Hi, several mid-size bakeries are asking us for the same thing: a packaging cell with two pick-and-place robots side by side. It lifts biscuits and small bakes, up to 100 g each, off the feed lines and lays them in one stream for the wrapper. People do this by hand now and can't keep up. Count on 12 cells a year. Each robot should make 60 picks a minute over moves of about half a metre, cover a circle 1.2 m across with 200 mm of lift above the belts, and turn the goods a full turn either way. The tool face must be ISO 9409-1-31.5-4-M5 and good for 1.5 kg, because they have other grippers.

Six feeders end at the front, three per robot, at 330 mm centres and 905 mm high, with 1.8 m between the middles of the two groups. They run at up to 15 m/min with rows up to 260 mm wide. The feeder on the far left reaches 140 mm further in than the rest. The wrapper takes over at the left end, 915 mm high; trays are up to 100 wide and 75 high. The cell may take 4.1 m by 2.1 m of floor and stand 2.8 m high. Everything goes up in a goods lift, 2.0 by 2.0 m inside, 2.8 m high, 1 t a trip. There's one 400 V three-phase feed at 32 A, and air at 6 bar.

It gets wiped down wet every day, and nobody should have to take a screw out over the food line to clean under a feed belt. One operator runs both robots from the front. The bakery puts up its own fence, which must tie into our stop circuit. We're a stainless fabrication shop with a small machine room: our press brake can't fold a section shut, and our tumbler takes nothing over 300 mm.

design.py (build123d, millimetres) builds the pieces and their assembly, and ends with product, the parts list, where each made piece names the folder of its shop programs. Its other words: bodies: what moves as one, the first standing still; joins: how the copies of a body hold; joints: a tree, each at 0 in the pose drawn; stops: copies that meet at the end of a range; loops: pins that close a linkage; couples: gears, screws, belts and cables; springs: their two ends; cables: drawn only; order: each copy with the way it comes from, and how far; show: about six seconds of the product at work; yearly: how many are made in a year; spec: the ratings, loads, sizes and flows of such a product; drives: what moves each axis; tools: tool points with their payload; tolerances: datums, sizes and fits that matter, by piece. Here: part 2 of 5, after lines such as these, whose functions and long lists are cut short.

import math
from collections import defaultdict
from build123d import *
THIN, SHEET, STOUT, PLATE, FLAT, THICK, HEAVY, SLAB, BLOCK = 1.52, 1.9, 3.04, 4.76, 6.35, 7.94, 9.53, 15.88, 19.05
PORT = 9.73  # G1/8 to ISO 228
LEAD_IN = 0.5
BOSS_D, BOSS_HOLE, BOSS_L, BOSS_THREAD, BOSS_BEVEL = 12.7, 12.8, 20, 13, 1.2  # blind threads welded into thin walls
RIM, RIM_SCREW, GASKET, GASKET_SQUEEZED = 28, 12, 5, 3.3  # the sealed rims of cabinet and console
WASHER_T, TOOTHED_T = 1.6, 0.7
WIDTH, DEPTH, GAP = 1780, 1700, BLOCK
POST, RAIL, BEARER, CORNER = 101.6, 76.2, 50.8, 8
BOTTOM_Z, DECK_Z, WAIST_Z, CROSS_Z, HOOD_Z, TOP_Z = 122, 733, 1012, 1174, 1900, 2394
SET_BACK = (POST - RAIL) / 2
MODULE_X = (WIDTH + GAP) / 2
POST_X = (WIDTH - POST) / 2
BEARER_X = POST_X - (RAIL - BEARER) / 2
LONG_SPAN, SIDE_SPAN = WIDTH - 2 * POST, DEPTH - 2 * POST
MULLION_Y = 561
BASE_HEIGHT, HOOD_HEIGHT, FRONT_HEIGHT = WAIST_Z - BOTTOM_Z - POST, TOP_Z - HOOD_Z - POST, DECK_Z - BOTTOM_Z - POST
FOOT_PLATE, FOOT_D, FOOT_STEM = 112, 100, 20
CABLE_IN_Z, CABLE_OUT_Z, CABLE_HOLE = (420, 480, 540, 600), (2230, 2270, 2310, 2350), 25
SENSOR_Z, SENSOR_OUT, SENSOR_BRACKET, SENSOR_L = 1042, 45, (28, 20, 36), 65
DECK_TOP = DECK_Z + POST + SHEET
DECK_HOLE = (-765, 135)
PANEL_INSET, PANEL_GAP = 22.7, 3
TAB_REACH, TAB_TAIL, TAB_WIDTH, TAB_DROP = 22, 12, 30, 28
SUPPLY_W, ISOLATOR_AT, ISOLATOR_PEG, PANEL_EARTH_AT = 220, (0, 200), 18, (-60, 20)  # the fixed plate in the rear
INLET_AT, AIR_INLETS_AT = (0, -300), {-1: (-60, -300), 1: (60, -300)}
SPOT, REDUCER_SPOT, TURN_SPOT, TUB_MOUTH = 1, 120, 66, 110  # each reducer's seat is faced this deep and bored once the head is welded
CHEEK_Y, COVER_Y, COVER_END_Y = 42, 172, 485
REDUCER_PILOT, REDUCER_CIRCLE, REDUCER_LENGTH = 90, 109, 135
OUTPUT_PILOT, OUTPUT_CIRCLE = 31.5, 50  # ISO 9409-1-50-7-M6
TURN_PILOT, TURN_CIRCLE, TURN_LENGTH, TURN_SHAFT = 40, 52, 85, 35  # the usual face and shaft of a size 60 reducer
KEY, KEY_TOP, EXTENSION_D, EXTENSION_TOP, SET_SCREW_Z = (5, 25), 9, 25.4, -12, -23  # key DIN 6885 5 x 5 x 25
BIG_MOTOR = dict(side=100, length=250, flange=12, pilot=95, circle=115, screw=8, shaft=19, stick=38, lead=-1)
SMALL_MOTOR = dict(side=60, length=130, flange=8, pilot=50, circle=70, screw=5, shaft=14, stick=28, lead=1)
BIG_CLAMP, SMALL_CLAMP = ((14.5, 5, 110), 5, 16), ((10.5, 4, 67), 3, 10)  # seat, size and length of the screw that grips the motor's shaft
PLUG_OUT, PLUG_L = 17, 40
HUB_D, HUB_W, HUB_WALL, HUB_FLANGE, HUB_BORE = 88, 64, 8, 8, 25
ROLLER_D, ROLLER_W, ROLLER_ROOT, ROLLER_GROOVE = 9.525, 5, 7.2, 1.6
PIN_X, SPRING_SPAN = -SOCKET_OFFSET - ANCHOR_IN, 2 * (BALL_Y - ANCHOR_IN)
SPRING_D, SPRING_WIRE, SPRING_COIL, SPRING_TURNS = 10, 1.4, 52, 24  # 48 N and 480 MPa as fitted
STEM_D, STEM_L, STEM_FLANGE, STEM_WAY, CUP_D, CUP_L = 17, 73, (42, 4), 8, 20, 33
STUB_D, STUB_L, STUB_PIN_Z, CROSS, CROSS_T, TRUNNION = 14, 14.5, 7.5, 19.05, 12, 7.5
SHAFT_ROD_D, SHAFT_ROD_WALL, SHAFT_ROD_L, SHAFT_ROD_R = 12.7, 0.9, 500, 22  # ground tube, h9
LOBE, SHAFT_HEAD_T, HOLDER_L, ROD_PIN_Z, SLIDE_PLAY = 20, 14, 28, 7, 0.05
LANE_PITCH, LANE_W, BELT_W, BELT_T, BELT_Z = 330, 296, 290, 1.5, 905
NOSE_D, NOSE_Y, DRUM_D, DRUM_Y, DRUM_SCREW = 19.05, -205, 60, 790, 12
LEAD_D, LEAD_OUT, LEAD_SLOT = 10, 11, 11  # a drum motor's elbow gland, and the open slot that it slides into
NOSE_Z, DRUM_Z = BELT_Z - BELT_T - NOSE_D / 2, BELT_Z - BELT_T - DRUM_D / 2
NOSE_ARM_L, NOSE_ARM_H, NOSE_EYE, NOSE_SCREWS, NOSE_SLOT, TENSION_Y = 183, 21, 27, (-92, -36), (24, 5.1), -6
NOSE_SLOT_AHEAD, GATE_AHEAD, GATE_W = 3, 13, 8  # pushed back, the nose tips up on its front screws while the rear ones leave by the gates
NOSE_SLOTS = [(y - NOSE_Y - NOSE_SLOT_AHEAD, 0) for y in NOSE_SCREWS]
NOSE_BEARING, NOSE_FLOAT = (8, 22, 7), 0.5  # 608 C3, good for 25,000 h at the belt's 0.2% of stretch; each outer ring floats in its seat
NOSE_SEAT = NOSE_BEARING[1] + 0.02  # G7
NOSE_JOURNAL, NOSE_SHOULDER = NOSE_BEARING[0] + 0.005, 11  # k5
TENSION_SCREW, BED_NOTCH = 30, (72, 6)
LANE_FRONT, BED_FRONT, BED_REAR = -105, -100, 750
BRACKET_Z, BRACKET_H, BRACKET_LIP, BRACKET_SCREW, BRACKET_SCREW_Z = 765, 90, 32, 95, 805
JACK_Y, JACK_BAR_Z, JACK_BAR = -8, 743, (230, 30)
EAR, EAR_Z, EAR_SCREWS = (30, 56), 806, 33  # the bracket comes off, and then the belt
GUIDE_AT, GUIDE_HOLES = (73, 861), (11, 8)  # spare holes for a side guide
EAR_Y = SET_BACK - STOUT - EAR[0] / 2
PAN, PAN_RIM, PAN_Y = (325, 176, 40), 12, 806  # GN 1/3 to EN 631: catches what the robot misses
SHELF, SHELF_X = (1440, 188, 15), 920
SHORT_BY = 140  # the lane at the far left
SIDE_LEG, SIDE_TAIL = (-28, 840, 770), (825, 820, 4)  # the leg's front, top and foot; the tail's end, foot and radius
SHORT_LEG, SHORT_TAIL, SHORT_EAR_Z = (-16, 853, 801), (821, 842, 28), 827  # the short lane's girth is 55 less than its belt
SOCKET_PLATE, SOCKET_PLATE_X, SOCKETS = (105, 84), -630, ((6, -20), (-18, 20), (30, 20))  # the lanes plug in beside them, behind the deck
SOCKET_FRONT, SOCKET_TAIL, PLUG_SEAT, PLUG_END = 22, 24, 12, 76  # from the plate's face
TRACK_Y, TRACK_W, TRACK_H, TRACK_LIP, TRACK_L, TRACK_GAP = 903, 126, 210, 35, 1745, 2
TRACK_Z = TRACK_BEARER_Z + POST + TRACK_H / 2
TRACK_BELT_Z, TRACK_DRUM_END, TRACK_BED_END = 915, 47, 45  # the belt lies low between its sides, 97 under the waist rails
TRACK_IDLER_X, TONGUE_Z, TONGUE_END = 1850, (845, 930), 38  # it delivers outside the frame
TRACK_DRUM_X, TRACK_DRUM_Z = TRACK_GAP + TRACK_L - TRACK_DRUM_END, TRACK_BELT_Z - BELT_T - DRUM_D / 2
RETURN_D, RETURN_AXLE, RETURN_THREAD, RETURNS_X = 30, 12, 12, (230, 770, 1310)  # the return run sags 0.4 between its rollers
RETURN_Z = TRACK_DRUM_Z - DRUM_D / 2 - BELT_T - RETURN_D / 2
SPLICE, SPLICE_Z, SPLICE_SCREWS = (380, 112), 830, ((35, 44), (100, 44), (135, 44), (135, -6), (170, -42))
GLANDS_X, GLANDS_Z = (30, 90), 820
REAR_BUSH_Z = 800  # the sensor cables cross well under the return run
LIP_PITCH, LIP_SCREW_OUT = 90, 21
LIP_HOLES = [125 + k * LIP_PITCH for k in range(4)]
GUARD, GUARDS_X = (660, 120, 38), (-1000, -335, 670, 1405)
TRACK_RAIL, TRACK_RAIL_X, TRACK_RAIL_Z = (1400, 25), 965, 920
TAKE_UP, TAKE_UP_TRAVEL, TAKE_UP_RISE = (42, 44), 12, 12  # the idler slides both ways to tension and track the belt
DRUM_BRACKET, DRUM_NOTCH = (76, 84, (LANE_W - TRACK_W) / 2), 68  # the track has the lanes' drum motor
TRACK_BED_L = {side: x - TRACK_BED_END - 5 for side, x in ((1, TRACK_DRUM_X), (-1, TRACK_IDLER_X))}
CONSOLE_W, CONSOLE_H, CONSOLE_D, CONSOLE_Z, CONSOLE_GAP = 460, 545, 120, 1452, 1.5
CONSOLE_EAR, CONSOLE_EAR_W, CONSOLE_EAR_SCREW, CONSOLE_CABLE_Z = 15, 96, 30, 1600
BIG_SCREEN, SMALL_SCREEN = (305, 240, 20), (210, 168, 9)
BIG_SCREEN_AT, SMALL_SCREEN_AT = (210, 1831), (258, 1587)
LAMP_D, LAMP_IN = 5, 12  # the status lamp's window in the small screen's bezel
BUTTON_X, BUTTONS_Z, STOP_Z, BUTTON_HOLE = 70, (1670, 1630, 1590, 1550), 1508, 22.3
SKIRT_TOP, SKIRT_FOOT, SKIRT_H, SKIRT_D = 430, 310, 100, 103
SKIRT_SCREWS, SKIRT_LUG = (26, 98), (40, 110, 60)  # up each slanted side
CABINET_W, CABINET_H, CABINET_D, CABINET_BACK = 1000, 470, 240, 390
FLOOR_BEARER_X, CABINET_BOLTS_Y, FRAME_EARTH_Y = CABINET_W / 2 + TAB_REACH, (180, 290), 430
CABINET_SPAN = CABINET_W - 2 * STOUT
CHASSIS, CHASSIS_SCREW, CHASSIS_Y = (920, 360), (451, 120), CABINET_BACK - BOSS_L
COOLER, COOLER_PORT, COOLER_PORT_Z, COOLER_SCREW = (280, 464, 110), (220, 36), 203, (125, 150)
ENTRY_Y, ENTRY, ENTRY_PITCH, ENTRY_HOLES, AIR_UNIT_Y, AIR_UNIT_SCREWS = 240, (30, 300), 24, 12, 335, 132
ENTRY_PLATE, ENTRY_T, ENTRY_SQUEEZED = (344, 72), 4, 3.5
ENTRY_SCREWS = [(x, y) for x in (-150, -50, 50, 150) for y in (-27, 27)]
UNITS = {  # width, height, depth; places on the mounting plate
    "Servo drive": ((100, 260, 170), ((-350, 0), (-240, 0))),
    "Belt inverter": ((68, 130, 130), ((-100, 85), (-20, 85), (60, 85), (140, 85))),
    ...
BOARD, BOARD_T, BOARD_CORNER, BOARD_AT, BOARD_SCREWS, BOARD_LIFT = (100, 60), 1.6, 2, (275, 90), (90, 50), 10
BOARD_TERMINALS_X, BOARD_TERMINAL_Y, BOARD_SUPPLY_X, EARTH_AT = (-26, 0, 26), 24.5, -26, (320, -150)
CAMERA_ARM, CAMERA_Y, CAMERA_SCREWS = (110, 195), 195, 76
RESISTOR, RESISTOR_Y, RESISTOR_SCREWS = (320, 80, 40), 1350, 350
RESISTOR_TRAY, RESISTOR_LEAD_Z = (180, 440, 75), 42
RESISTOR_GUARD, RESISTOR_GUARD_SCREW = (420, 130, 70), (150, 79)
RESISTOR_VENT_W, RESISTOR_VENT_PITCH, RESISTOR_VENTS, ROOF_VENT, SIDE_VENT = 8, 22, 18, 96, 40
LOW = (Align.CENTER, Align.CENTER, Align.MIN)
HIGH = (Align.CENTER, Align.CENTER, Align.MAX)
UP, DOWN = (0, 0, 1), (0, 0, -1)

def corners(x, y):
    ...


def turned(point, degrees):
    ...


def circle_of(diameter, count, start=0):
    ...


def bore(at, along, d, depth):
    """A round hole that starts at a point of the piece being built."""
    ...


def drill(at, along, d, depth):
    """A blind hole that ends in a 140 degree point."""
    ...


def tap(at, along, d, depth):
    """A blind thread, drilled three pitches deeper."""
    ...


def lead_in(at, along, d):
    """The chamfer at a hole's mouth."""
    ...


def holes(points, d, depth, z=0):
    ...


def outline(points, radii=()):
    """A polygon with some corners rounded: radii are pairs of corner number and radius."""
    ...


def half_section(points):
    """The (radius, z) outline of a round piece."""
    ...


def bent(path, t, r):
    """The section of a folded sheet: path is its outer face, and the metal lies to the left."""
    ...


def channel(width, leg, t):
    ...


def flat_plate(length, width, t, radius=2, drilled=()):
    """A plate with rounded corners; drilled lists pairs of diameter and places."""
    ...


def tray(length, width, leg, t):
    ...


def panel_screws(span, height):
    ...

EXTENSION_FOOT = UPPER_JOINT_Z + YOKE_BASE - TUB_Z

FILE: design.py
def make_shaft_extension():
    """Keyed to the reducer's shaft, it reaches down to the upper yoke; z runs from the reducer's face."""
    r, stub, end = EXTENSION_D / 2, STUB_D / 2 - 0.01, EXTENSION_FOOT - STUB_L
    with BuildPart() as extension:
        revolve(half_section([(0, end), (stub - LEAD_IN, end), (stub, end + LEAD_IN), (stub, EXTENSION_FOOT), (r, EXTENSION_FOOT), (r, EXTENSION_TOP), (0, EXTENSION_TOP)]), Axis.Z)
        drill((0, 0, EXTENSION_TOP), DOWN, STUB_D, TURN_SHAFT + EXTENSION_TOP + 3)
        with Locations((0, 0, EXTENSION_TOP)):
            Box(KEY_TOP + 0.3, KEY[0], TURN_SHAFT + EXTENSION_TOP - 2, align=(Align.MIN, Align.CENTER, Align.MAX), mode=Mode.SUBTRACT)
        bore((0, r, SET_SCREW_Z), (0, -1, 0), 5, r)
        bore((-STUB_D, 0, EXTENSION_FOOT - STUB_PIN_Z), (1, 0, 0), 4, 2 * STUB_D)
    return extension.part


def make_shaft_head():
    with BuildPart() as head:
        with BuildSketch():
            SlotCenterToCenter(2 * SHAFT_ROD_R, LOBE)
        extrude(amount=-SHAFT_HEAD_T)
        Cylinder(STUB_D / 2 - 0.01, STUB_L, align=LOW)
        chamfer(head.edges().sort_by(Axis.Z)[-1], LEAD_IN)
        holes(circle_of(2 * SHAFT_ROD_R, 2), SHAFT_ROD_D, SHAFT_HEAD_T, -SHAFT_HEAD_T)
        bore((*turned((-STUB_D, 0), 45), STUB_PIN_Z), (*turned((1, 0), 45), 0), 4, 2 * STUB_D)
        for x, _ in circle_of(2 * SHAFT_ROD_R, 2):
            lead_in((x, 0, -SHAFT_HEAD_T), UP, SHAFT_ROD_D)
            bore((x, -LOBE, -ROD_PIN_Z), (0, 1, 0), 3, 2 * LOBE)
    return head.part


def make_rod_holder():
    with BuildPart() as holder:
        with BuildSketch() as leaves:
            SlotCenterToCenter(2 * SHAFT_ROD_R, LOBE)
            SlotCenterToCenter(2 * SHAFT_ROD_R, LOBE, rotation=90)
            fillet([v for v in leaves.vertices() if math.hypot(v.X, v.Y) < LOBE], 8.5)
        extrude(amount=HOLDER_L)
        holes(circle_of(2 * SHAFT_ROD_R, 2), SHAFT_ROD_D, HOLDER_L)
        holes(circle_of(2 * SHAFT_ROD_R, 2, 90), SHAFT_ROD_D + SLIDE_PLAY, HOLDER_L)  # the other pair slides here
        for x, y in circle_of(2 * SHAFT_ROD_R, 2, 90):
            lead_in((x, y, 0), UP, SHAFT_ROD_D + SLIDE_PLAY)
        for x, _ in circle_of(2 * SHAFT_ROD_R, 2):
            lead_in((x, 0, HOLDER_L), DOWN, SHAFT_ROD_D)
            bore((x, -LOBE, ROD_PIN_Z), (0, 1, 0), 3, 2 * LOBE)
    return holder.part


def make_shaft_rod():
    with BuildPart() as rod:
        with BuildSketch():
            Circle(SHAFT_ROD_D / 2)
            Circle(SHAFT_ROD_D / 2 - SHAFT_ROD_WALL, mode=Mode.SUBTRACT)
        extrude(amount=SHAFT_ROD_L)
        for z in (ROD_PIN_Z, SHAFT_ROD_L - ROD_PIN_Z):
            bore((0, -LOBE, z), (0, 1, 0), 3, 2 * LOBE)
    return rod.part


# ---------------------------------------------------------------- lanes and track


def make_lane_side(short=0, leg=SIDE_LEG, tail=SIDE_TAIL, ear_z=EAR_Z):
    """Drawn as seen from the right: x is the cell's y, and y its z."""
    top, notch = BELT_Z - 3, MULLION_Y + RAIL / 2
    (shin, knee, foot), (rear, heel, tail_r) = leg, tail
    points = [(LANE_FRONT + short, top), (LANE_FRONT + short, 872), (shin, knee), (shin, foot), (SET_BACK, foot), (SET_BACK, DECK_TOP), (notch, DECK_TOP), (notch, 858), (notch + 80, 858), (notch + 80, heel), (rear, heel), (rear, top)]
    with BuildPart() as side:
        extrude(outline(points, [(k, 4) for k in (0, 1, 2, 3, 7, 8, 9)] + [(10, tail_r), (11, tail_r)]), amount=PLATE)
        holes([(y + short, NOSE_Z) for y in NOSE_SCREWS], 5, PLATE)
        holes([(DRUM_Y + k * DRUM_SCREW, DRUM_Z) for k in (-1, 1)], 5.5, PLATE)
        holes([(EAR_Y, ear_z + s * EAR_SCREWS / 2) for s in (-1, 1)], 6.6, PLATE)
        holes([(GUIDE_AT[0] + y, GUIDE_AT[1] + z) for y, z in corners(*GUIDE_HOLES)], 5.5, PLATE)
        with BuildSketch():
            with Locations((DRUM_Y, DRUM_Z - DRUM_D)):
                SlotCenterToCenter(2 * DRUM_D, LEAD_SLOT, rotation=90)
        extrude(amount=PLATE, mode=Mode.SUBTRACT)
    return side.part


def make_short_lane_side():
    return make_lane_side(SHORT_BY, SHORT_LEG, SHORT_TAIL, SHORT_EAR_Z)


def make_lane_bed(short=0):
    length = BED_REAR - BED_FRONT - short
    with BuildPart() as bed:
        add(tray(length, LANE_W, 14, SHEET))
        with Locations([(-length / 2, s * LANE_W / 2) for s in (-1, 1)]):  # room for the nose arms' screws
            Box(2 * BED_NOTCH[0], 2 * BED_NOTCH[1], 14, align=LOW, mode=Mode.SUBTRACT)
    return bed.part


def make_short_lane_bed():
    return make_lane_bed(SHORT_BY)


def make_lane_bracket():
    with BuildPart() as bracket:
        extrude(Plane.YZ * bent([(-BRACKET_LIP, 0), (0, 0), (0, BRACKET_H)], STOUT, STOUT), amount=LANE_W / 2, both=True)
        with BuildSketch(Plane.XZ):
            with Locations([(side * BRACKET_SCREW, BRACKET_SCREW_Z - BRACKET_Z + 6) for side in (-1, 1)]):
                SlotOverall(34, 7, rotation=90)
        extrude(amount=STOUT, mode=Mode.SUBTRACT)
        holes([(side * BRACKET_SCREW, JACK_Y - SET_BACK) for side in (-1, 1)], 6.6, STOUT)
    return bracket.part


def make_bracket_ear():
    return flat_plate(*EAR, FLAT, 1, [(6, circle_of(EAR_SCREWS, 2, 90))])


def make_jack_bar():
    return flat_plate(*JACK_BAR, FLAT, 1)


def nose_arm_blank():
    with BuildPart() as blank:
        with BuildSketch():
            Circle(NOSE_EYE / 2)
            Rectangle(NOSE_ARM_L, NOSE_ARM_H, align=(Align.MIN, Align.CENTER))
            Circle(NOSE_BEARING[1] / 2 - 2, mode=Mode.SUBTRACT)
            with Locations((NOSE_SCREWS[1] - NOSE_Y - GATE_AHEAD, NOSE_ARM_H / 2)):
                SlotCenterToCenter(NOSE_ARM_H, GATE_W, rotation=90, mode=Mode.SUBTRACT)
        extrude(amount=THICK)
    return blank.part


def make_nose_arm():
    with BuildPart() as arm:
        add(nose_arm_blank())
        with BuildSketch():
            with Locations(NOSE_SLOTS):
                SlotOverall(*NOSE_SLOT)
        extrude(amount=THICK, mode=Mode.SUBTRACT)
        holes([(0, 0)], NOSE_SEAT, NOSE_BEARING[2])
        lead_in((0, 0, 0), UP, NOSE_SEAT)
    return arm.part


def make_left_nose_arm():
    return mirror(make_nose_arm(), Plane.XZ)


def make_socket_plate():
    return flat_plate(*SOCKET_PLATE, PLATE, 2, [(20.5, SOCKETS)])


def make_tension_lug():
    with BuildPart() as lug:
        extrude(outline([(-5, -8), (6, -8), (6, 8), (-5, 8)], [(1, 3), (2, 3)]), amount=FLAT)
        holes([(0, 0)], 5, FLAT)
    return lug.part


def make_nose_roller():
    seat, journal = LANE_W / 2 + PLATE - NOSE_FLOAT, NOSE_JOURNAL / 2
    tip = seat + NOSE_BEARING[2]
    end = [(NOSE_D / 2, seat - 2), (NOSE_SHOULDER / 2, seat - 2), (NOSE_SHOULDER / 2, seat), (journal, seat), (journal, tip - 0.4), (journal - 0.4, tip), (0, tip)]
    with BuildPart() as roller:
        revolve(half_section([(x, -z) for x, z in end[::-1]] + end), Axis.Z)
    return roller.part


def track_side(long, rear):
    """x points away from the cell's middle: to the drum motor, or on a long side through the end panel to the idler."""
    middle = TRACK_L / 2 + TRACK_GAP
    axle_x, axle_y = (TRACK_IDLER_X if long else TRACK_DRUM_X) - middle, TRACK_DRUM_Z - TRACK_Z
    with BuildPart() as side:
        extrude(channel(TRACK_H, TRACK_LIP, STOUT), amount=TRACK_L / 2, both=True)
        if long:
            low, high = (z - TRACK_Z for z in TONGUE_Z)
            extrude(outline([(0, low), (axle_x + TONGUE_END, low), (axle_x + TONGUE_END, high), (0, high)], [(1, 15), (2, 15)]), amount=STOUT)
        with BuildSketch():
            with Locations((axle_x + DRUM_D * (not long), axle_y)):
                SlotCenterToCenter(*((2 * (DRUM_SCREW + TAKE_UP_TRAVEL), 5.5) if long else (2 * DRUM_D, DRUM_NOTCH)))
        extrude(amount=STOUT, mode=Mode.SUBTRACT)
        holes([(x - middle, (REAR_BUSH_Z if rear else GLANDS_Z) - TRACK_Z) for x in GLANDS_X[rear:]], CABLE_HOLE, STOUT)
        holes([(x - middle, RETURN_Z - TRACK_Z) for x in RETURNS_X], 6.6, STOUT)
        if rear:
            for x in LIP_HOLES[long:][:3]:
                bore(((TRACK_L / 2 - x) * (1 if long else -1), TRACK_H / 2, LIP_SCREW_OUT), (0, -1, 0), BOSS_HOLE, STOUT)
        else:
            holes([(x - middle, SPLICE_Z - TRACK_Z + y) for x, y in SPLICE_SCREWS], 6.6, STOUT)
        with BuildSketch(Plane.XZ.offset(TRACK_H / 2)):
            with Locations([(s * BEARER_X, LIP_SCREW_OUT) for s in (-1, 1)]):
                SlotOverall(66, 7)
        extrude(amount=-STOUT, mode=Mode.SUBTRACT)
    return side.part


def make_track_side():
    return track_side(long=False, rear=False)


def make_rear_track_side():
    return mirror(track_side(long=False, rear=True), Plane.YZ)


def make_long_track_side():
    return mirror(track_side(long=True, rear=False), Plane.YZ)


def make_long_rear_track_side():
    return track_side(long=True, rear=True)


def make_drum_bracket():
    axle_x = DRUM_BRACKET[0] / 2 - TRACK_DRUM_END
    with BuildPart() as bracket:
        add(tray(*DRUM_BRACKET, STOUT))
        holes([(axle_x, s * DRUM_SCREW) for s in (-1, 1)], 5.5, STOUT)
        with BuildSketch():
            with Locations((axle_x + DRUM_D, 0)):
                SlotCenterToCenter(2 * DRUM_D, LEAD_SLOT)
        extrude(amount=STOUT, mode=Mode.SUBTRACT)
    return bracket.part


def make_pan_shelf():
    return tray(*SHELF, SHEET)


def make_drum_slide():
    return flat_plate(*TAKE_UP, FLAT, 3, [(5.5, circle_of(2 * DRUM_SCREW, 2))])


def make_track_bed():
    return tray(TRACK_BED_L[1], TRACK_W, 16, SHEET)


def make_long_track_bed():
    return tray(TRACK_BED_L[-1], TRACK_W, 16, SHEET)


def make_track_guard():
    return tray(*GUARD, SHEET)


def make_track_rail():
    return flat_plate(*TRACK_RAIL, FLAT, 3)


def make_splice_plate():
    return flat_plate(*SPLICE, PLATE, 5, [(20, [(s * x, GLANDS_Z - SPLICE_Z) for x in GLANDS_X for s in (-1, 1)]), (7, [(s * x, y) for x, y in SPLICE_SCREWS for s in (-1, 1)])])


# ---------------------------------------------------------------- console and cabinet

CONSOLE_MID = (CONSOLE_GAP + CONSOLE_W / 2, CONSOLE_Z + CONSOLE_H / 2)


def screen_cutout(size):
    return (size[0] - 34, size[1] - 20)


def screen_screws(size):
    return corners(size[0] / 2 - 8, size[1] / 2 - 25)


def make_right_console():
    """x points up and y away from the cell's middle."""

    def front(x, z):
        return (z - CONSOLE_MID[1], x - CONSOLE_MID[0])

    with BuildPart() as shell:
        extrude(channel(CONSOLE_W, CONSOLE_D - PLATE, SHEET), amount=CONSOLE_H / 2, both=True)
        for size, (x, z) in ((BIG_SCREEN, BIG_SCREEN_AT), (SMALL_SCREEN, SMALL_SCREEN_AT)):
            with BuildSketch():
                with Locations(front(x, z)):
                    RectangleRounded(*screen_cutout(size), 2, rotation=90)
            extrude(amount=SHEET, mode=Mode.SUBTRACT)
            holes([front(x + dx, z + dz) for dx, dz in screen_screws(size)], 4.5, SHEET)
        holes([front(BUTTON_X, z) for z in (*BUTTONS_Z, STOP_Z)], BUTTON_HOLE, SHEET)
    return shell.part


def make_left_console():
    return mirror(make_right_console(), Plane.XZ)


def inside_channel(width, depth, t):
    """What closes the end of a channel of sheet t."""
    return outline([(-width / 2 + t, t), (width / 2 - t, t), (width / 2 - t, depth), (-width / 2 + t, depth)], [(0, t), (1, t)])


def make_console_end():
    with BuildPart() as end:
        extrude(inside_channel(CONSOLE_W, CONSOLE_D - PLATE, SHEET), amount=SHEET)
    return end.part


CONSOLE_POST_X = (GAP + POST) / 2
CONSOLE_INSIDE = (CONSOLE_W - 2 * SHEET, CONSOLE_H - 2 * SHEET)
CONSOLE_SCREW_X, CONSOLE_SCREW_Z = (size / 2 - RIM_SCREW for size in CONSOLE_INSIDE)
CONSOLE_BAR_Z = HOOD_Z - 25 - CONSOLE_MID[1]  # the upper screws lie below the hood rail, where a key reaches them
CONSOLE_SCREWS = [(CONSOLE_SCREW_X, 0)] + [(x, z) for x in (-80, 68, CONSOLE_SCREW_X) for z in (-CONSOLE_SCREW_Z, CONSOLE_BAR_Z)]  # the post backs the inner edge
CONSOLE_EAR_SCREWS = corners(CONSOLE_EAR_SCREW, CONSOLE_H / 2 + CONSOLE_EAR)
CONSOLE_DROP = (MODULE_X + DECK_HOLE[0], 1510)  # the thin cables leave here


def make_console_back():
    ear = CONSOLE_POST_X - CONSOLE_MID[0]
    with BuildPart() as back:
        with BuildSketch():
            Rectangle(CONSOLE_W, CONSOLE_H)
            with Locations((ear, 0)):
                RectangleRounded(CONSOLE_EAR_W, CONSOLE_H + 2 * CONSOLE_EAR + 20, 8)
        extrude(amount=PLATE)
        holes([(ear + x, z) for x, z in CONSOLE_EAR_SCREWS] + CONSOLE_SCREWS, 7.5, PLATE)
        holes([(ear, CONSOLE_CABLE_Z - CONSOLE_MID[1])], CABLE_HOLE, PLATE)
        holes([(CONSOLE_DROP[0] - CONSOLE_MID[0], CONSOLE_DROP[1] - CONSOLE_MID[1])], CABLE_HOLE, PLATE)
    return back.part


def rim(size, screws, t, margin, hole, bars=()):
    """A flat band just inside a box's walls, with a hole for each boss; bars: the heights at which it crosses the box."""
    with BuildPart() as band:
        with BuildSketch():
            RectangleRounded(*(v - 2 * margin for v in size), 1)
            RectangleRounded(*(v - 2 * RIM for v in size), 8, mode=Mode.SUBTRACT)
            for y in bars:
                with Locations((0, y)):
                    Rectangle(size[0] - RIM, RIM)
        extrude(amount=t)
        holes(screws, hole, t)
    return band.part


def make_console_rim():
    return rim(CONSOLE_INSIDE, CONSOLE_SCREWS, STOUT, 0, BOSS_HOLE, [CONSOLE_BAR_Z])


def make_console_gasket():
    return rim(CONSOLE_INSIDE, CONSOLE_SCREWS, GASKET, 1, BOSS_D + 1, [CONSOLE_BAR_Z])


SKIRT_PATH = [(-SKIRT_TOP / 2, SKIRT_H), (-SKIRT_FOOT / 2, 0), (SKIRT_FOOT / 2, 0), (SKIRT_TOP / 2, SKIRT_H)]
SKIRT_Z, SKIRT_SLANT = CONSOLE_Z - SKIRT_H - 1.5, math.degrees(math.atan2(SKIRT_H, (SKIRT_TOP - SKIRT_FOOT) / 2))
SKIRT_INWARD = turned((0, 1), SKIRT_SLANT)


def up_the_slant(distance, inside=0):
    x, y = turned((distance, inside), SKIRT_SLANT)
    return (SKIRT_FOOT / 2 + x, y)


def make_console_skirt():
    with BuildPart() as skirt:
        extrude(bent(SKIRT_PATH, SHEET, SHEET), amount=SKIRT_D)
        for side in (-1, 1):
            for x, y in map(up_the_slant, SKIRT_SCREWS):
                bore((side * x, y, SLAB / 2), (side * SKIRT_INWARD[0], SKIRT_INWARD[1], 0), 6, SHEET)
    return skirt.part


def make_skirt_lug():
    (root, knee, high), foot, tip = SKIRT_LUG, up_the_slant(SKIRT_SCREWS[0] - 12, SHEET), SKIRT_SCREWS[1] + 16
    with BuildPart() as lug:
        extrude(outline([(root, foot[1]), foot, up_the_slant(tip, SHEET), (knee + 70, up_the_slant(tip, SHEET)[1]), (knee, high), (root, high)], [(k, 2) for k in range(6)]), amount=SLAB / 2, both=True)
        for distance in SKIRT_SCREWS:
            tap((*up_the_slant(distance, SHEET), 0), (*SKIRT_INWARD, 0), 5, 10)
    return lug.part


def make_skirt_front():
    with BuildPart() as front:
        extrude(outline(SKIRT_PATH, [(1, 2 * SHEET), (2, 2 * SHEET)]), amount=SHEET)
    return front.part


CABINET_BOLTS = [(s * FLOOR_BEARER_X, y) for s in (-1, 1) for y in CABINET_BOLTS_Y]


def make_cabinet_body():
    with BuildPart() as body:
        add(tray(CABINET_W, CABINET_H, CABINET_D, SHEET))
        with BuildSketch():
            with Locations([(0, s * COOLER_PORT_Z) for s in (-1, 1)]):
                RectangleRounded(*COOLER_PORT, 5)
        extrude(amount=SHEET, mode=Mode.SUBTRACT)
        holes(corners(*COOLER_SCREW), 5.5, SHEET)
        holes(corners(*CHASSIS_SCREW), BOSS_HOLE, SHEET)
    return body.part


def make_cabinet_lug():
    points = [(-TAB_REACH, -TAB_WIDTH / 2), (TAB_TAIL, -TAB_WIDTH / 2), (TAB_TAIL, TAB_WIDTH / 2), (-TAB_REACH, TAB_WIDTH / 2)]
    with BuildPart() as lug:
        extrude(outline(points, [(1, 6), (2, 6)]), amount=FLAT)
        holes([(0, 0)], 7.5, FLAT)
    return lug.part

def make_cabinet_end():
    """x points up and y toward the lid."""
    with BuildPart() as end:
        extrude(inside_channel(CABINET_H, CABINET_D, SHEET), amount=STOUT)
        with BuildSketch():
            with Locations((0, CABINET_BACK - ENTRY_Y)):
                RectangleRounded(ENTRY[1], ENTRY[0], 5)
        extrude(amount=STOUT, mode=Mode.SUBTRACT)
        holes([(x, CABINET_BACK - ENTRY_Y + y) for x, y in ENTRY_SCREWS] + [(s * AIR_UNIT_SCREWS / 2, CABINET_BACK - AIR_UNIT_Y) for s in (-1, 1)], BOSS_HOLE, STOUT)
    return end.part


def make_entry_frame():
    """Presses the soft cable entry to the cabinet all round."""
    with BuildPart() as frame:
        with BuildSketch():
            RectangleRounded(*ENTRY_PLATE, 8)
            RectangleRounded(ENTRY[1], ENTRY[0], 5, mode=Mode.SUBTRACT)
        extrude(amount=STOUT)
        holes(ENTRY_SCREWS, 5.5, STOUT)
    return frame.part


CABINET_INSIDE = (CABINET_SPAN, CABINET_H - 2 * SHEET)
LID_SCREW_X, LID_SCREW_Z = (size / 2 - RIM_SCREW for size in CABINET_INSIDE)
LID_SCREWS = [(i * LID_SCREW_X / 2, k * LID_SCREW_Z) for i in range(-2, 3) for k in (-1, 0, 1) if k or abs(i) == 2]
CHASSIS_SCREWS = corners(*CHASSIS_SCREW)


def make_cabinet_rim():
    return rim(CABINET_INSIDE, LID_SCREWS, STOUT, 0, BOSS_HOLE)


def make_cabinet_lid():
    return flat_plate(CABINET_W, CABINET_H - 1, STOUT, 4, [(7.5, LID_SCREWS)])


def make_lid_gasket():
    return rim(CABINET_INSIDE, LID_SCREWS, GASKET, 1, BOSS_D + 1)


def unit_screws(height):
    return [(0, s * (height / 2 + 6)) for s in (-1, 1)]


def make_mounting_plate():
    units = [(x + dx, y + dy) for size, places in UNITS.values() for x, y in places for dx, dy in unit_screws(size[1])]
    board = [(BOARD_AT[0] + x, BOARD_AT[1] + y) for x, y in corners(BOARD_SCREWS[0] / 2, BOARD_SCREWS[1] / 2)]
    return flat_plate(*CHASSIS, FLAT, 5, [(7, CHASSIS_SCREWS), (5, units), (3, board), (6, [EARTH_AT])])


def make_resistor_tray():
    with BuildPart() as base:
        add(tray(*RESISTOR_TRAY, PLATE))
        bore((0, -RESISTOR_TRAY[1] / 2, RESISTOR_LEAD_Z), (0, 1, 0), CABLE_HOLE, PLATE)
        holes(circle_of(RESISTOR_SCREWS, 2, 90), 6, PLATE)
        holes(corners(*RESISTOR_GUARD_SCREW[::-1]), 5, PLATE)
    return base.part


def make_resistor_guard():
    (length, width, high), brim = RESISTOR_GUARD, RESISTOR_TRAY[0] / 2
    half = [(brim, THIN), (width / 2, THIN), (width / 2, high)]
    with BuildPart() as guard:
        extrude(Plane.YZ * bent(half + [(-y, z) for y, z in half[::-1]], THIN, THIN), amount=length / 2, both=True)
        with BuildSketch(Plane.XY.offset(high)):
            with GridLocations(RESISTOR_VENT_PITCH, 0, RESISTOR_VENTS, 1):
                SlotOverall(ROOF_VENT, RESISTOR_VENT_W, rotation=90)
        extrude(amount=-THIN, mode=Mode.SUBTRACT)
        with BuildSketch(Plane.XZ):
            with Locations((0, high / 2)):
                with GridLocations(RESISTOR_VENT_PITCH, 0, RESISTOR_VENTS, 1):
                    SlotOverall(SIDE_VENT, RESISTOR_VENT_W, rotation=90)
        extrude(amount=width / 2, both=True, mode=Mode.SUBTRACT)
        holes(corners(*RESISTOR_GUARD_SCREW), 6.6, THIN)
    return guard.part


def make_brake_board():
    return flat_plate(*BOARD, BOARD_T, BOARD_CORNER, [(3.2, corners(BOARD_SCREWS[0] / 2, BOARD_SCREWS[1] / 2))])


# ---------------------------------------------------------------- bought parts

HEADS = {  # diameter or width across flats, height, key
    ("ISO4762", 3): (5.5, 3, 2.5), ("ISO4762", 4): (7, 4, 3), ("ISO4762", 5): (8.5, 5, 4), ("ISO4762", 6): (10, 6, 5), ("ISO4762", 8): (13, 8, 6), ("ISO4762", 16): (24, 16, 14),
    ("ISO7380", 4): (7.6, 2.2, 2.5), ("ISO7380", 5): (9.5, 2.75, 3), ("ISO7380", 6): (10.5, 3.3, 4), ("ISO4017", 3): (5.5, 2, 0), ("ISO4017", 5): (8, 3.5, 0), ("ISO4017", 6): (10, 4, 0),
}


def screw(standard, d, length):
    across, high, key = HEADS[standard, d]
    with BuildPart() as fastener:
        Cylinder(d / 2, length, align=HIGH)
        if standard == "ISO4017":
            with BuildSketch():
                RegularPolygon(across / 2, 6, major_radius=False)
            extrude(amount=high)
        else:
            crown = [(across / 2, high)] if standard == "ISO4762" else [(across / 2, 0.15 * high), (0.4 * across, 0.6 * high), (0.25 * across, high)]
            revolve(half_section([(0, 0), (across / 2, 0), *crown, (0, high)]), Axis.Z)
            with BuildSketch(Plane.XY.offset(high)):
                RegularPolygon(key / 2, 6, major_radius=False)
            extrude(amount=-0.55 * high, mode=Mode.SUBTRACT)
    return fastener.part


def nut(d, flats, high, dome=0):
    with BuildPart() as fastener:
        with BuildSketch():
            RegularPolygon(flats / 2, 6, major_radius=False)
        extrude(amount=high)
        if dome:
            Cylinder(flats / 2 - 0.25, dome, align=LOW)
            fillet(fastener.edges().sort_by(Axis.Z)[-1], flats / 2 - 1)
        holes([(0, 0)], d, dome - 4 if dome else high)
    return fastener.part


def ring(outer, inner, length, z=0):
    with BuildPart() as sleeve:
        with Locations((0, 0, z)):
            Cylinder(outer / 2, length, align=LOW)
        if inner:
            holes([(0, 0)], inner, length, z)
    return sleeve.part


def lathed(points):
    with BuildPart() as part:
        revolve(half_section(points), Axis.Z)
    return part.part


def o_ring(inside, cord):
    with BuildPart() as seal:
        Torus((inside + cord) / 2, cord / 2)
    return seal.part


def make_set_screw():
    with BuildPart() as fastener:
        Cylinder(2.5, 6, align=HIGH)
        chamfer(fastener.edges().sort_by(Axis.Z)[0], 0.6)
        with BuildSketch():
            RegularPolygon(1.25, 6, major_radius=False)
        extrude(amount=-2.3, mode=Mode.SUBTRACT)
    return fastener.part


def make_catch_pan():
    length, width, high = PAN
    with BuildPart() as pan:
        for wall, mode in ((0, Mode.ADD), (0.6, Mode.SUBTRACT)):
            for z, inset in ((wall, PAN_RIM + 5 + wall), (high, PAN_RIM + wall)):
                with BuildSketch(Plane.XY.offset(z)):
                    RectangleRounded(length - 2 * inset, width - 2 * inset, 20 - wall)
            loft(mode=mode)
        with BuildSketch(Plane.XY.offset(high)):
            RectangleRounded(length, width, 15)
            RectangleRounded(length - 2 * PAN_RIM - 0.6, width - 2 * PAN_RIM - 0.6, 19.7, mode=Mode.SUBTRACT)
        extrude(amount=-0.6)
    return pan.part


def make_foot():
    r = FOOT_D / 2
    with BuildPart() as foot:
        revolve(half_section([(0, 5), (r, 5), (r, 15), (r - 4, 19), (14, 27), (FOOT_STEM / 2, 31), (FOOT_STEM / 2, 170), (0, 170)]), Axis.Z)
        with BuildSketch(Plane.XY.offset(36)):
            RegularPolygon(11, 6, major_radius=False)
        extrude(amount=12)
    return foot.part


def make_foot_pad():
    return ring(FOOT_D - 2, 0, 5)


def motor_flange(side):
    with BuildSketch() as flange:
        Rectangle(side, side)
        Circle(0.68 * side, mode=Mode.INTERSECT)
    return flange.sketch


def servo_case(side, length, flange, pilot, circle, screw, shaft, stick, lead):
    """Stator, brake and encoder in one case; the angled plug stands on -y, and its lead leaves along z."""
    with BuildPart() as case:
        extrude(motor_flange(side), amount=flange)
        with BuildSketch() as body:
            Rectangle(side, side)
            chamfer(body.vertices(), 0.3 * side)
        extrude(amount=0.82 * length)
        Cylinder(0.42 * side, length, align=LOW)
        Cylinder(pilot / 2 - 0.01, 3, align=HIGH)
        with Locations((0, -side / 2, 0.75 * length)):
            Box(24, 30, 24, align=(Align.CENTER, Align.MAX, Align.CENTER))
        with Locations((0, -side / 2 - PLUG_OUT, 0.75 * length + lead * PLUG_L / 2)):
            Cylinder(11, PLUG_L)
        holes(circle_of(circle, 4, 45), 1.1 * screw, flange)
        holes([(0, 0)], shaft + 0.06, 0.9 * length, -3)
        holes([(0, 0)], 0.56 * side + 1, 0.45 * length + 0.2, 0.12 * length - 0.1)
    return case.part


def servo_rotor(side, length, shaft, stick, **case):
    r, magnets = shaft / 2, 0.28 * side
    return lathed([(0, -stick), (r, -stick), (r, 0.12 * length), (magnets, 0.12 * length), (magnets, 0.57 * length), (r, 0.57 * length), (r, 0.85 * length), (0, 0.85 * length)])


def clamp_hub(profile, clamp, slit_from):
    """A reducer's input: a slit collar that one screw draws onto the motor's shaft."""
    seat, d, length = clamp
    with BuildPart() as hub:
        revolve(half_section(profile), Axis.Z)
        with Locations((0, 0, slit_from)):
            Box(50, 1, 50, align=(Align.MIN, Align.CENTER, Align.MIN), mode=Mode.SUBTRACT)
        bore(seat, (0, 1, 0), 1.8 * d + 0.2, 30)
        bore(seat, (0, -1, 0), 1.1 * d, seat[1])
        bore(seat, (0, -1, 0), d, 30)
    return hub.part


def motor_seat(z, motor, clamp):
    """The recess and threads that take a motor at the end of the reducer being built, and the key's way to the clamp."""
    bore(clamp[0], (0, 1, 0), 2 * clamp[1], motor["side"])
    bore((0, 0, z), DOWN, motor["pilot"], 4)
    for x, y in circle_of(motor["circle"], 4, 45):
        bore((x, y, z), DOWN, motor["screw"], 18)


REDUCER_SEAT = CHEEK_Y + BLOCK - SPOT - HUB_W / 2


def make_shoulder_reducer():
    """z runs from the output face to the motor."""
    seat = REDUCER_SEAT
    with BuildPart() as housing:
        revolve(half_section([(31.55, 3), (REDUCER_PILOT / 2 - 0.01, 3), (REDUCER_PILOT / 2 - 0.01, seat), (59, seat), (59, seat + 8), (47, seat + 8), (47, 105), (0, 105), (0, 60.1), (38.05, 60.1), (38.05, 29.9), (31.55, 29.9)]), Axis.Z)
        extrude(Plane.XY.offset(105) * motor_flange(BIG_MOTOR["side"]), amount=REDUCER_LENGTH - 105)
        holes([(0, 0)], 30.1, REDUCER_LENGTH)
        holes([(0, 0)], 44.1, 20.2, 99.9)
        holes(circle_of(REDUCER_CIRCLE, 8, 22.5), 5, 8, seat)
        motor_seat(REDUCER_LENGTH, BIG_MOTOR, BIG_CLAMP)
    return housing.part


def make_shoulder_output():
    with BuildPart() as flange:
        revolve(half_section([(OUTPUT_PILOT / 2, 0), (31.5, 0), (31.5, 30), (38, 30), (38, 60), (0, 60), (0, 6), (OUTPUT_PILOT / 2, 6)]), Axis.Z)
        dowel, *screws = circle_of(OUTPUT_CIRCLE, 8)
        holes([dowel], 6, 8)
        holes(screws, 6, 12)
    return flange.part


def make_shoulder_input():
    r = BIG_MOTOR["shaft"] / 2
    return clamp_hub([(0, 60.5), (15, 60.5), (15, 100), (22, 100), (22, 120), (15, 120), (15, 128), (r, 128), (r, 95), (0, 95)], BIG_CLAMP, 95)


def make_rotation_reducer():
    with BuildPart() as housing:
        Cylinder(30, 60, align=LOW)
        Cylinder(TURN_PILOT / 2 - 0.01, 3, align=HIGH)
        extrude(Plane.XY.offset(60) * motor_flange(SMALL_MOTOR["side"]), amount=TURN_LENGTH - 60)
        holes([(0, 0)], STUB_D + 0.06, 20, -3)
        holes([(0, 0)], 34.1, 25.2, 9.9)
        holes([(0, 0)], 22.1, TURN_LENGTH, 35)
        holes([(0, 0)], 32.1, 14.2, 59.9)
        holes(circle_of(TURN_CIRCLE, 4, 45), 5, 10)
        motor_seat(TURN_LENGTH, SMALL_MOTOR, SMALL_CLAMP)
    return housing.part


def make_rotation_output():
    """With the key that it is sold with."""
    r = STUB_D / 2 - 0.01
    with BuildPart() as shaft:
        revolve(half_section([(0, -TURN_SHAFT), (r - LEAD_IN, -TURN_SHAFT), (r, LEAD_IN - TURN_SHAFT), (r, 10), (17, 10), (17, 35), (0, 35)]), Axis.Z)
        with BuildSketch(Plane.YZ):
            with Locations((0, 2.5 + KEY[1] / 2 - TURN_SHAFT)):
                SlotOverall(KEY[1], KEY[0] - 0.02, rotation=90)
        extrude(amount=KEY_TOP)
    return shaft.part


def make_rotation_input():
    r = SMALL_MOTOR["shaft"] / 2
    return clamp_hub([(0, 35.5), (11, 35.5), (11, 60), (16, 60), (16, 74), (11, 74), (11, 79), (r, 79), (r, 55), (0, 55)], SMALL_CLAMP, 55)


def make_forearm_spring():
    """Close-wound, with a long leg and an open hook at each end; drawn stretched, along z."""
    hook, r, turns = (ROLLER_ROOT + SPRING_WIRE) / 2, SPRING_D / 2, SPRING_TURNS
    ribs = [(r - SPRING_WIRE * (k % 2 == 0), SPRING_COIL * (k / (2 * turns) - 0.5)) for k in range(2 * turns + 1)]
    inside = [(r - 1.8, SPRING_COIL / 2 - 1), (r - 1.8, 1 - SPRING_COIL / 2)]
    with BuildPart() as spring:
        revolve(half_section([(0, -SPRING_COIL / 2), *ribs, (0, SPRING_COIL / 2), (0, inside[0][1]), *inside, (0, inside[1][1])]), Axis.Z)
        for s in (-1, 1):
            with BuildLine(Plane.XZ) as leg:
                Line((s * hook, s * (SPRING_COIL / 2 - 0.5)), (s * hook, s * SPRING_SPAN / 2))
                ThreePointArc((s * hook, s * SPRING_SPAN / 2), (0, s * (SPRING_SPAN / 2 + hook)), (-s * hook, s * SPRING_SPAN / 2))
                Line((-s * hook, s * SPRING_SPAN / 2), (-s * hook, s * (SPRING_SPAN / 2 - 5)))
            with BuildSketch(Plane((s * hook, 0, s * (SPRING_COIL / 2 - 0.5)))):
                Circle(SPRING_WIRE / 2)
            sweep(path=leg.line)
    return spring.part


def make_suction_cup():
    r = CUP_D / 2
    folds = [(r - 2 * (k % 2), -13 - 2.5 * k) for k in range(9)]
    inside = [(x - 1.2, z) for x, z in folds[::-1]]
    return lathed([(2.5, -5), (7.5, -5), (7.5, -10), *folds, *inside, (2.5, -11.5)])


def make_cup_fitting():
    return lathed([(2.5, 6), (PORT / 2, 6), (PORT / 2, 0), (8, 0), (8, -5), (2.5, -5)])


def make_air_fitting():
    with BuildPart() as fitting:
        revolve(half_section([(2.25, -6), (PORT / 2, -6), (PORT / 2, 0), (5.9, 0), (5.9, 16.5), (4, 16.5), (4, 14), (4.6, 14), (4.6, 12), (3, 12), (3, 2), (2.25, 2)]), Axis.Z)
        with BuildSketch():
            RegularPolygon(6.5, 6, major_radius=False)
            Circle(5, mode=Mode.SUBTRACT)
        extrude(amount=5)
    return fitting.part


def make_fitting_collar():
    return lathed([(3, 12), (4.6, 12), (4.6, 14), (4, 14), (4, 17.5), (5.5, 17.5), (5.5, 19), (3, 19)])


def make_cable_gland():
    with BuildPart() as gland:
        revolve(half_section([(6, -9), (10, -9), (10, 0), (11, 0), (11, 22), (8, 28), (6, 28)]), Axis.Z)
        for z, high in ((0, 5), (11, 10)):
            with BuildSketch(Plane.XY.offset(z)):
                RegularPolygon(12, 6, major_radius=False)
                Circle(10, mode=Mode.SUBTRACT)
            extrude(amount=high)
    return gland.part


def make_cable_bush():
    # The membrane that the cables pierce and the bead that locks behind the wall are left out
    r = CABLE_HOLE / 2
    return lathed([(10.5, -11), (r, -11), (r, 0), (r + 2.5, 0), (r + 2.5, 1.5), (11.5, 1.5), (10.5, 0.5)])


def belt(width, small, large, distance):
    """Round a roller at the origin and a drum at x; both tops lie level."""
    drop = (large - small) / 2
    slope = 2 * math.degrees(math.atan(drop / distance))
    with BuildPart() as band:
        for extra, mode in ((BELT_T, Mode.ADD), (0, Mode.SUBTRACT)):
            a, b = small / 2 + extra, large / 2 + extra
            under_a, under_b = turned((0, -a), -slope), turned((0, -b), -slope)
            under_b = (under_b[0] + distance, under_b[1] - drop)
            with BuildSketch():
                with BuildLine():
                    ThreePointArc((0, a), (-a, 0), under_a)
                    Line(under_a, under_b)
                    ThreePointArc(under_b, (distance + b, -drop), (distance, a))
                    Line((distance, a), (0, a))
                make_face()
            extrude(amount=width / 2, both=True, mode=mode)
    return band.part


def make_lane_belt(short=0):
    return belt(BELT_W, NOSE_D, DRUM_D, DRUM_Y - NOSE_Y - short)


def make_track_belt():
    return belt(TRACK_W - 6, DRUM_D, DRUM_D, TRACK_DRUM_X + TRACK_IDLER_X)


def drum_core(width, motor=True):
    """The fixed axle of a drum; a motor's holds stator and gears, and its lead leaves one end through an elbow gland."""
    end = [(24, width / 2 - 14), (17, width / 2 - 14), (17, width / 2 - 1), (16, width / 2), (0, width / 2)]
    with BuildPart() as core:
        revolve(half_section([(x, -z) for x, z in end[::-1]] + end), Axis.Z)
        if motor:
            Cylinder(LEAD_D / 2, width / 2 + LEAD_OUT + LEAD_D / 2, align=LOW)
            with Locations(Plane((0, 0, width / 2 + LEAD_OUT), z_dir=(0, -1, 0))):
                Cylinder(LEAD_D / 2 - 0.5, 14, align=LOW)
        for s in (-1, 1):
            for x, y in circle_of(2 * DRUM_SCREW, 2):
                bore((x, y, s * width / 2), (0, 0, -s), 5, 10)
    return core.part


def drum_shell(width):
    end = [(DRUM_D / 2, width / 2 - 2), (17.05, width / 2 - 2), (17.05, width / 2 - 13.9), (26, width / 2 - 13.9)]
    return lathed([(x, -z) for x, z in end[::-1]] + end)


def make_return_axle():
    end = [(RETURN_D / 2 - 3, TRACK_W / 2 - 10), (RETURN_AXLE / 2, TRACK_W / 2 - 10), (RETURN_AXLE / 2, TRACK_W / 2 - LEAD_IN), (RETURN_AXLE / 2 - LEAD_IN, TRACK_W / 2), (0, TRACK_W / 2)]
    with BuildPart() as axle:
        revolve(half_section([(x, -z) for x, z in end[::-1]] + end), Axis.Z)
        for s in (-1, 1):
            bore((0, 0, s * TRACK_W / 2), (0, 0, -s), 6, RETURN_THREAD)
    return axle.part


def make_return_shell():
    end = [(RETURN_D / 2, TRACK_W / 2 - 2), (RETURN_AXLE / 2 + 0.05, TRACK_W / 2 - 2), (RETURN_AXLE / 2 + 0.05, TRACK_W / 2 - 9.9), (RETURN_D / 2 - 1.5, TRACK_W / 2 - 9.9)]
    return lathed([(x, -z) for x, z in end[::-1]] + end)


def make_lane_socket():  # its keyed insert is left out
    return lathed([(0, -SOCKET_TAIL), (8.5, -SOCKET_TAIL), (8.5, -11), (10, -11), (10, 0), (13.5, 0), (13.5, 5), (11.5, 5), (11.5, SOCKET_FRONT), (0, SOCKET_FRONT)])


def make_lane_plug():
    return lathed([(0, SOCKET_FRONT), (11.5, SOCKET_FRONT), (11.5, PLUG_SEAT), (14, PLUG_SEAT), (14, 34), (12.5, 34), (12.5, PLUG_END - 10), (8, PLUG_END), (0, PLUG_END)])


def make_braking_resistor():
    with BuildPart() as resistor:
        Box(*RESISTOR, align=LOW)
        Box(RESISTOR_SCREWS + 24, RESISTOR[1] / 2, 3, align=LOW)
        with BuildSketch():
            with Locations(circle_of(RESISTOR_SCREWS, 2)):
                SlotOverall(10, 6.6)  # it grows by 1 when hot
        extrude(amount=3, mode=Mode.SUBTRACT)
    return resistor.part


def screen(size, lamp=False):
    w, h, t = size
    with BuildPart() as case:
        with BuildSketch():
            RectangleRounded(w, h, 6)
        extrude(amount=t)
        chamfer(case.edges().group_by(Axis.Z)[-1], t / 5)
        Box(*(v - 2 for v in screen_cutout(size)), 50, align=HIGH)
        with Locations((0, 0, t)):
            Box(*display_size(size), 4, align=HIGH, mode=Mode.SUBTRACT)
        add(display(size), mode=Mode.SUBTRACT)
        holes(screen_screws(size), 4, 7.5)
        if lamp:
            bore((w / 2 - LAMP_IN, 0, t), DOWN, LAMP_D, 1)
    return case.part


def display_size(size):
    return (size[0] - 62, size[1] - 52)


def display(size):
    with BuildPart() as window:
        with Locations((0, 0, size[2] - 4)):
            Box(*(v + 8 for v in display_size(size)), 2, align=LOW)
    return window.part


def make_button_barrel():
    return lathed([(0, -14), (11, -14), (11, 0), (14.75, 0), (14.75, 13), (13.5, 15), (11.3, 15), (11.3, 8), (0, 8)])


def make_button_cap():
    return lathed([(0, 8), (11.25, 8), (11.25, 20), (9.5, 22), (0, 22)])


def make_stop_head():
    return lathed([(0, 8), (11.25, 8), (11.25, 27), (20, 29), (20, 36), (16, 41), (8, 43), (0, 43)])


def contact_block(side, deep):
    """With the ring nut that draws the barrel to the panel."""
    with BuildPart() as block:
        Cylinder(14.5, 8, align=HIGH)
        with Locations((0, 0, -8)):
            Box(side, side, deep, align=HIGH)
        bore((0, 0, 0), DOWN, 22, 14)
    return block.part


def make_isolator_handle():
    with BuildPart() as handle:
        with BuildSketch():
            RectangleRounded(64, 64, 5)
        extrude(amount=8)
        Cylinder(24, 16, align=LOW)
        Box(12, 56, 34, align=LOW)
        Cylinder(11, 14, align=HIGH)
        with Locations((0, ISOLATOR_PEG)):  # keeps it from turning
            Cylinder(1.5, 4, align=HIGH)
    return handle.part


def cased_unit(w, h, d):
    """A panel-mounted unit with two ears and a row of plugs at each end of its front."""
    with BuildPart() as unit:
        Box(w, h, d - 12, align=LOW)
        Box(min(w, 40), h + 24, 3, align=LOW)
        with Locations([(0, s * (h / 2 - 12), 0) for s in (-1, 1)]):
            Box(w - 12, 16, d, align=LOW)
        holes(unit_screws(h), 5.5, 3)
    return unit.part


def eared_block(length, width, high, spacing):
    """A sensor or valve on a foot that two M5 screws hold, spaced along x."""
    with BuildPart() as unit:
        with BuildSketch():
            RectangleRounded(length, width, 3)
        extrude(amount=high)
        Box(spacing + 14, min(width, 24), 3, align=LOW)
        holes(circle_of(spacing, 2), 5.5, 3)
    return unit.part


def make_camera():
    with BuildPart() as camera:
        add(eared_block(56, 56, 80, CAMERA_SCREWS))
        Cylinder(24, 35, align=HIGH)
    return camera.part


def make_junction_box():
    with BuildPart() as box:
        with BuildSketch():
            RectangleRounded(130, 50, 5)
        extrude(amount=50)
        for x, y in circle_of(LIP_PITCH, 2):
            bore((x, y, 0), UP, 5.5, 3)
            bore((x, y, 3), UP, 11, 47)
    return box.part


def make_photocell():
    with BuildPart() as cell:
        Box(22, 30, 62, align=LOW)
        bore((0, 0, 0), UP, 5.5, 3)
        bore((0, 0, 3), UP, 11, 59)
    return cell.part


def make_product_sensor():
    """Its lead leaves the threaded end, and it looks along +x through a window near its tip."""
    with BuildPart() as sensor:
        revolve(half_section([(0, -12), (9, -12), (9, 0), (12, 0), (12, 5), (9, 5), (9, SENSOR_L - 2), (7, SENSOR_L), (0, SENSOR_L)]), Axis.Z)
        bore((9, 0, SENSOR_L - 11), (-1, 0, 0), 11, 2.5)
    return sensor.part


def entry_holes():
    return [((k - (ENTRY_HOLES - 1) / 2) * ENTRY_PITCH, 0) for k in range(ENTRY_HOLES)]


def make_cable_entry():
    return flat_plate(*ENTRY_PLATE, ENTRY_T, 8, [(13, entry_holes()), (5.5, ENTRY_SCREWS)])


def make_air_unit():
    with BuildPart() as unit:
        add(eared_block(116, 50, 60, AIR_UNIT_SCREWS))
        with Locations((-25, 0, 0)):
            Cylinder(20, 72, align=LOW)
    return unit.part


def make_cabinet_cooler():
    """Its own gasket seals it to the cabinet; one fan turns the air inside over through two ports, the other blows room air past the core."""
    with BuildPart() as cooler:
        with BuildSketch():
            RectangleRounded(*COOLER[:2], 6)
        extrude(amount=COOLER[2])
        with Locations([(0, s * COOLER_PORT_Z) for s in (-1, 1)]):
            Box(*COOLER_PORT, 30, align=LOW, mode=Mode.SUBTRACT)
        for y in (-130, 130):
            bore((0, y, COOLER[2]), DOWN, 140, 8)
        holes(corners(*COOLER_SCREW), 5, 10)
    return cooler.part


def make_board_spacer():
    with BuildPart() as spacer:
        add(nut(3, 5.5, BOARD_LIFT))
        Cylinder(1.5, 6, align=HIGH)
        Cylinder(1.5, 2, align=LOW)
    return spacer.part


# ---------------------------------------------------------------- where each copy stands, and in which order it goes in

PLACES, BODIES = defaultdict(list), defaultdict(list, frame=[])
JOINS, JOINTS, LOOPS, COUPLES, STOPS, SPRINGS, DRIVES, TOOLS, FLOWS, CABLES, ORDER = ([] for _ in range(11))
X, Y, Z = Vector(1, 0, 0), Vector(0, 1, 0), Vector(0, 0, 1)
FLIP = Rot(180, 0, 0)
SCREWS, EARTHS, LINKS = {}, {}, defaultdict(list)
SUPPLY = Plane((MODULE_X - (LONG_SPAN - SUPPLY_W) / 2, DEPTH - PANEL_INSET - THIN, WAIST_Z - BASE_HEIGHT / 2), x_dir=X, z_dir=-Y).location


def locked(kind, d, length):
    """The name of a screw. All carry a locking patch to DIN 267-28, which is harmless to plastic cases."""
    name = f"{kind} screw M{d}x{length} with nylon patch"
    SCREWS[name] = ({"Cap": "ISO4762", "Button": "ISO7380", "Hex": "ISO4017"}[kind], d, length)
    return name


def on(at, z, x=None):
    return Plane(at, x_dir=x, z_dir=z).location


def spot(frame, x=0, y=0, z=0):
    return [round(v, 4) for v in (frame * Pos(x, y, z)).position]


def way(frame, along=Z):
    return (frame * Pos(along)).position - frame.position


def put(piece, place, body=None, **joined):
    """Adds a copy; joined names what it is welded, pressed, glued or clamped to."""
    PLACES[piece].append(place)
    name = f"{piece}-{len(PLACES[piece])}"
    if body:
        BODIES[body].append(name)
    JOINS.extend([name, other, how] for how, others in joined.items() for other in others)
    return name


def step(steps, names, come=Z, travel=120, **more):
    steps.append({"put": list(names), "from": [round(v, 6) for v in come], "travel": travel, **more})


def fit(steps, piece, place, come=None, travel=120, body=None, **joined):
    """Adds a copy as a step of its own; it comes along its own z unless told otherwise."""
    name = put(piece, place, body, **joined)
    step(steps, [name], come or way(place), travel)
    return name


def fasten(steps, piece, frame, points, z=0, body=None, travel=45, **joined):
    """Screws, nuts or pins at points of a frame, all from its +z."""
    names = [put(piece, frame * Pos(x, y, z), body, **joined) for x, y in points]
    step(steps, names, way(frame), travel)
    return names


def earth_point(steps, place, host):
    """A boss welded onto a wall, with a screw that holds nothing but earth wires."""
    top = place * Pos(0, 0, BOSS_L)
    fit(steps, "Weld boss", top, travel=30, weld=[host])
    return earth_screw(steps, top)


def earth_screw(steps, place):
    fit(steps, "Toothed washer", place, travel=30)
    fit(steps, "Earth stud", place * Pos(0, 0, TOOTHED_T), travel=30)
    return place * Pos(0, 0, 2)


def bolt_over_slots(steps, frame, points, z=0):
    fasten(steps, "Washer", frame, points, z, travel=25)
    fasten(steps, locked("Hex", 6, 16), frame, points, z + WASHER_T, travel=25)


def build_in(steps, group, its_steps, come=Z, travel=120, **more):
    steps.append({"group": group, "steps": its_steps})
    step(steps, ["@" + group], come, travel, **more)


def bring_in(steps, name, *moves):
    """What needs several straight moves; they are listed from its place outward."""
    steps.append({"put": [name], "path": [[round(v, 4) for v in move] for move in moves]})


def joint(name, kind, parent, frame, along=Z, **more):
    JOINTS.append({"name": name, "type": kind, "on": parent, "moves": name, "at": spot(frame), "axis": list(way(frame, along)), **more})
    return name


def cable(d, finish, points, body="frame"):
    """Straight runs between points, joined by bends of up to four diameters' radius; a point may name its own body."""
    owners = [p[0] if isinstance(p[0], str) else body for p in points]
    path = [Vector(*(p[1] if isinstance(p[0], str) else p)) for p in points]
    runs = [b - a for a, b in zip(path, path[1:])]
    through = [[owners[0], list(path[0]), list(runs[0].normalized())]]
    for k in range(1, len(path) - 1):
        before, after = runs[k - 1], runs[k]
        cut = min(max(4 * d * math.tan(math.radians(before.get_angle(after)) / 2), 2 * d), before.length * (0.9 if k == 1 else 0.48), after.length * (0.9 if k == len(runs) - 1 else 0.48))
        through += [[owners[k], list(path[k] - before.normalized() * cut), list(before.normalized())], [owners[k], list(path[k] + after.normalized() * cut), list(after.normalized())]]
    CABLES.append({"d": d, "finish": finish, "through": through + [[owners[-1], list(path[-1]), list(runs[-1].normalized())]]})


def opening(steps, late, piece, frame, span, height, sides):
    """Strips on the uprights of an opening, and later its panel and four screws."""
    strip = {HOOD_HEIGHT: "Hood strip", FRONT_HEIGHT: "Front strip", BASE_HEIGHT: "Base strip"}[height]
    for turn, upright in zip((0, 180), sides):
        if upright:
            fit(steps, strip, frame * Rot(0, 0, turn) * Pos(TAB_REACH - span / 2, 0, THIN), -way(frame), 60, weld=[upright])
    fit(late, piece, frame, -way(frame), 180)
    fasten(late, locked("Button", 6, 10), frame * FLIP, panel_screws(span, height))


def lay_supply(steps, late, welded_to):
    """The cell's one mains inlet and isolator, and its air inlets."""
    plate = fit(steps, "Supply plate", SUPPLY, Y, 60, weld=welded_to)
    EARTHS["supply"] = earth_point(steps, SUPPLY * Pos(*PANEL_EARTH_AT, FLAT), plate)
    fit(late, "Isolator handle", SUPPLY * Pos(*ISOLATOR_AT) * FLIP, travel=40)
    bring_in(late, put("Isolator switch", SUPPLY * Pos(*ISOLATOR_AT, FLAT) * FLIP), way(SUPPLY) * 150, Z * 600, Y * 500)
    fasten(late, "Cable gland", SUPPLY * FLIP, [(x, -y) for x, y in (INLET_AT, *AIR_INLETS_AT.values())])


def sensor_seat(side):
    return Pos(side * MODULE_X - POST_X + RAIL / 2, TRACK_Y + TRACK_W / 2, SENSOR_Z)


def socket_seat(side):
    """The socket plate's face toward the lanes."""
    return on((side * (MODULE_X + SOCKET_PLATE_X), MULLION_Y + (RAIL + SOCKET_PLATE[0]) / 2, DECK_Z + POST / 2), X * side, Y)


def lane_sockets(side):
    return [socket_seat(side) * Pos(x, side * y) for x, y in SOCKETS]


def resistor_seat(side):
    """The underside of the resistor's tray; x points outward."""
    return on((side * (MODULE_X + FLOOR_BEARER_X), RESISTOR_Y, BOTTOM_Z + POST), Z, X * side)
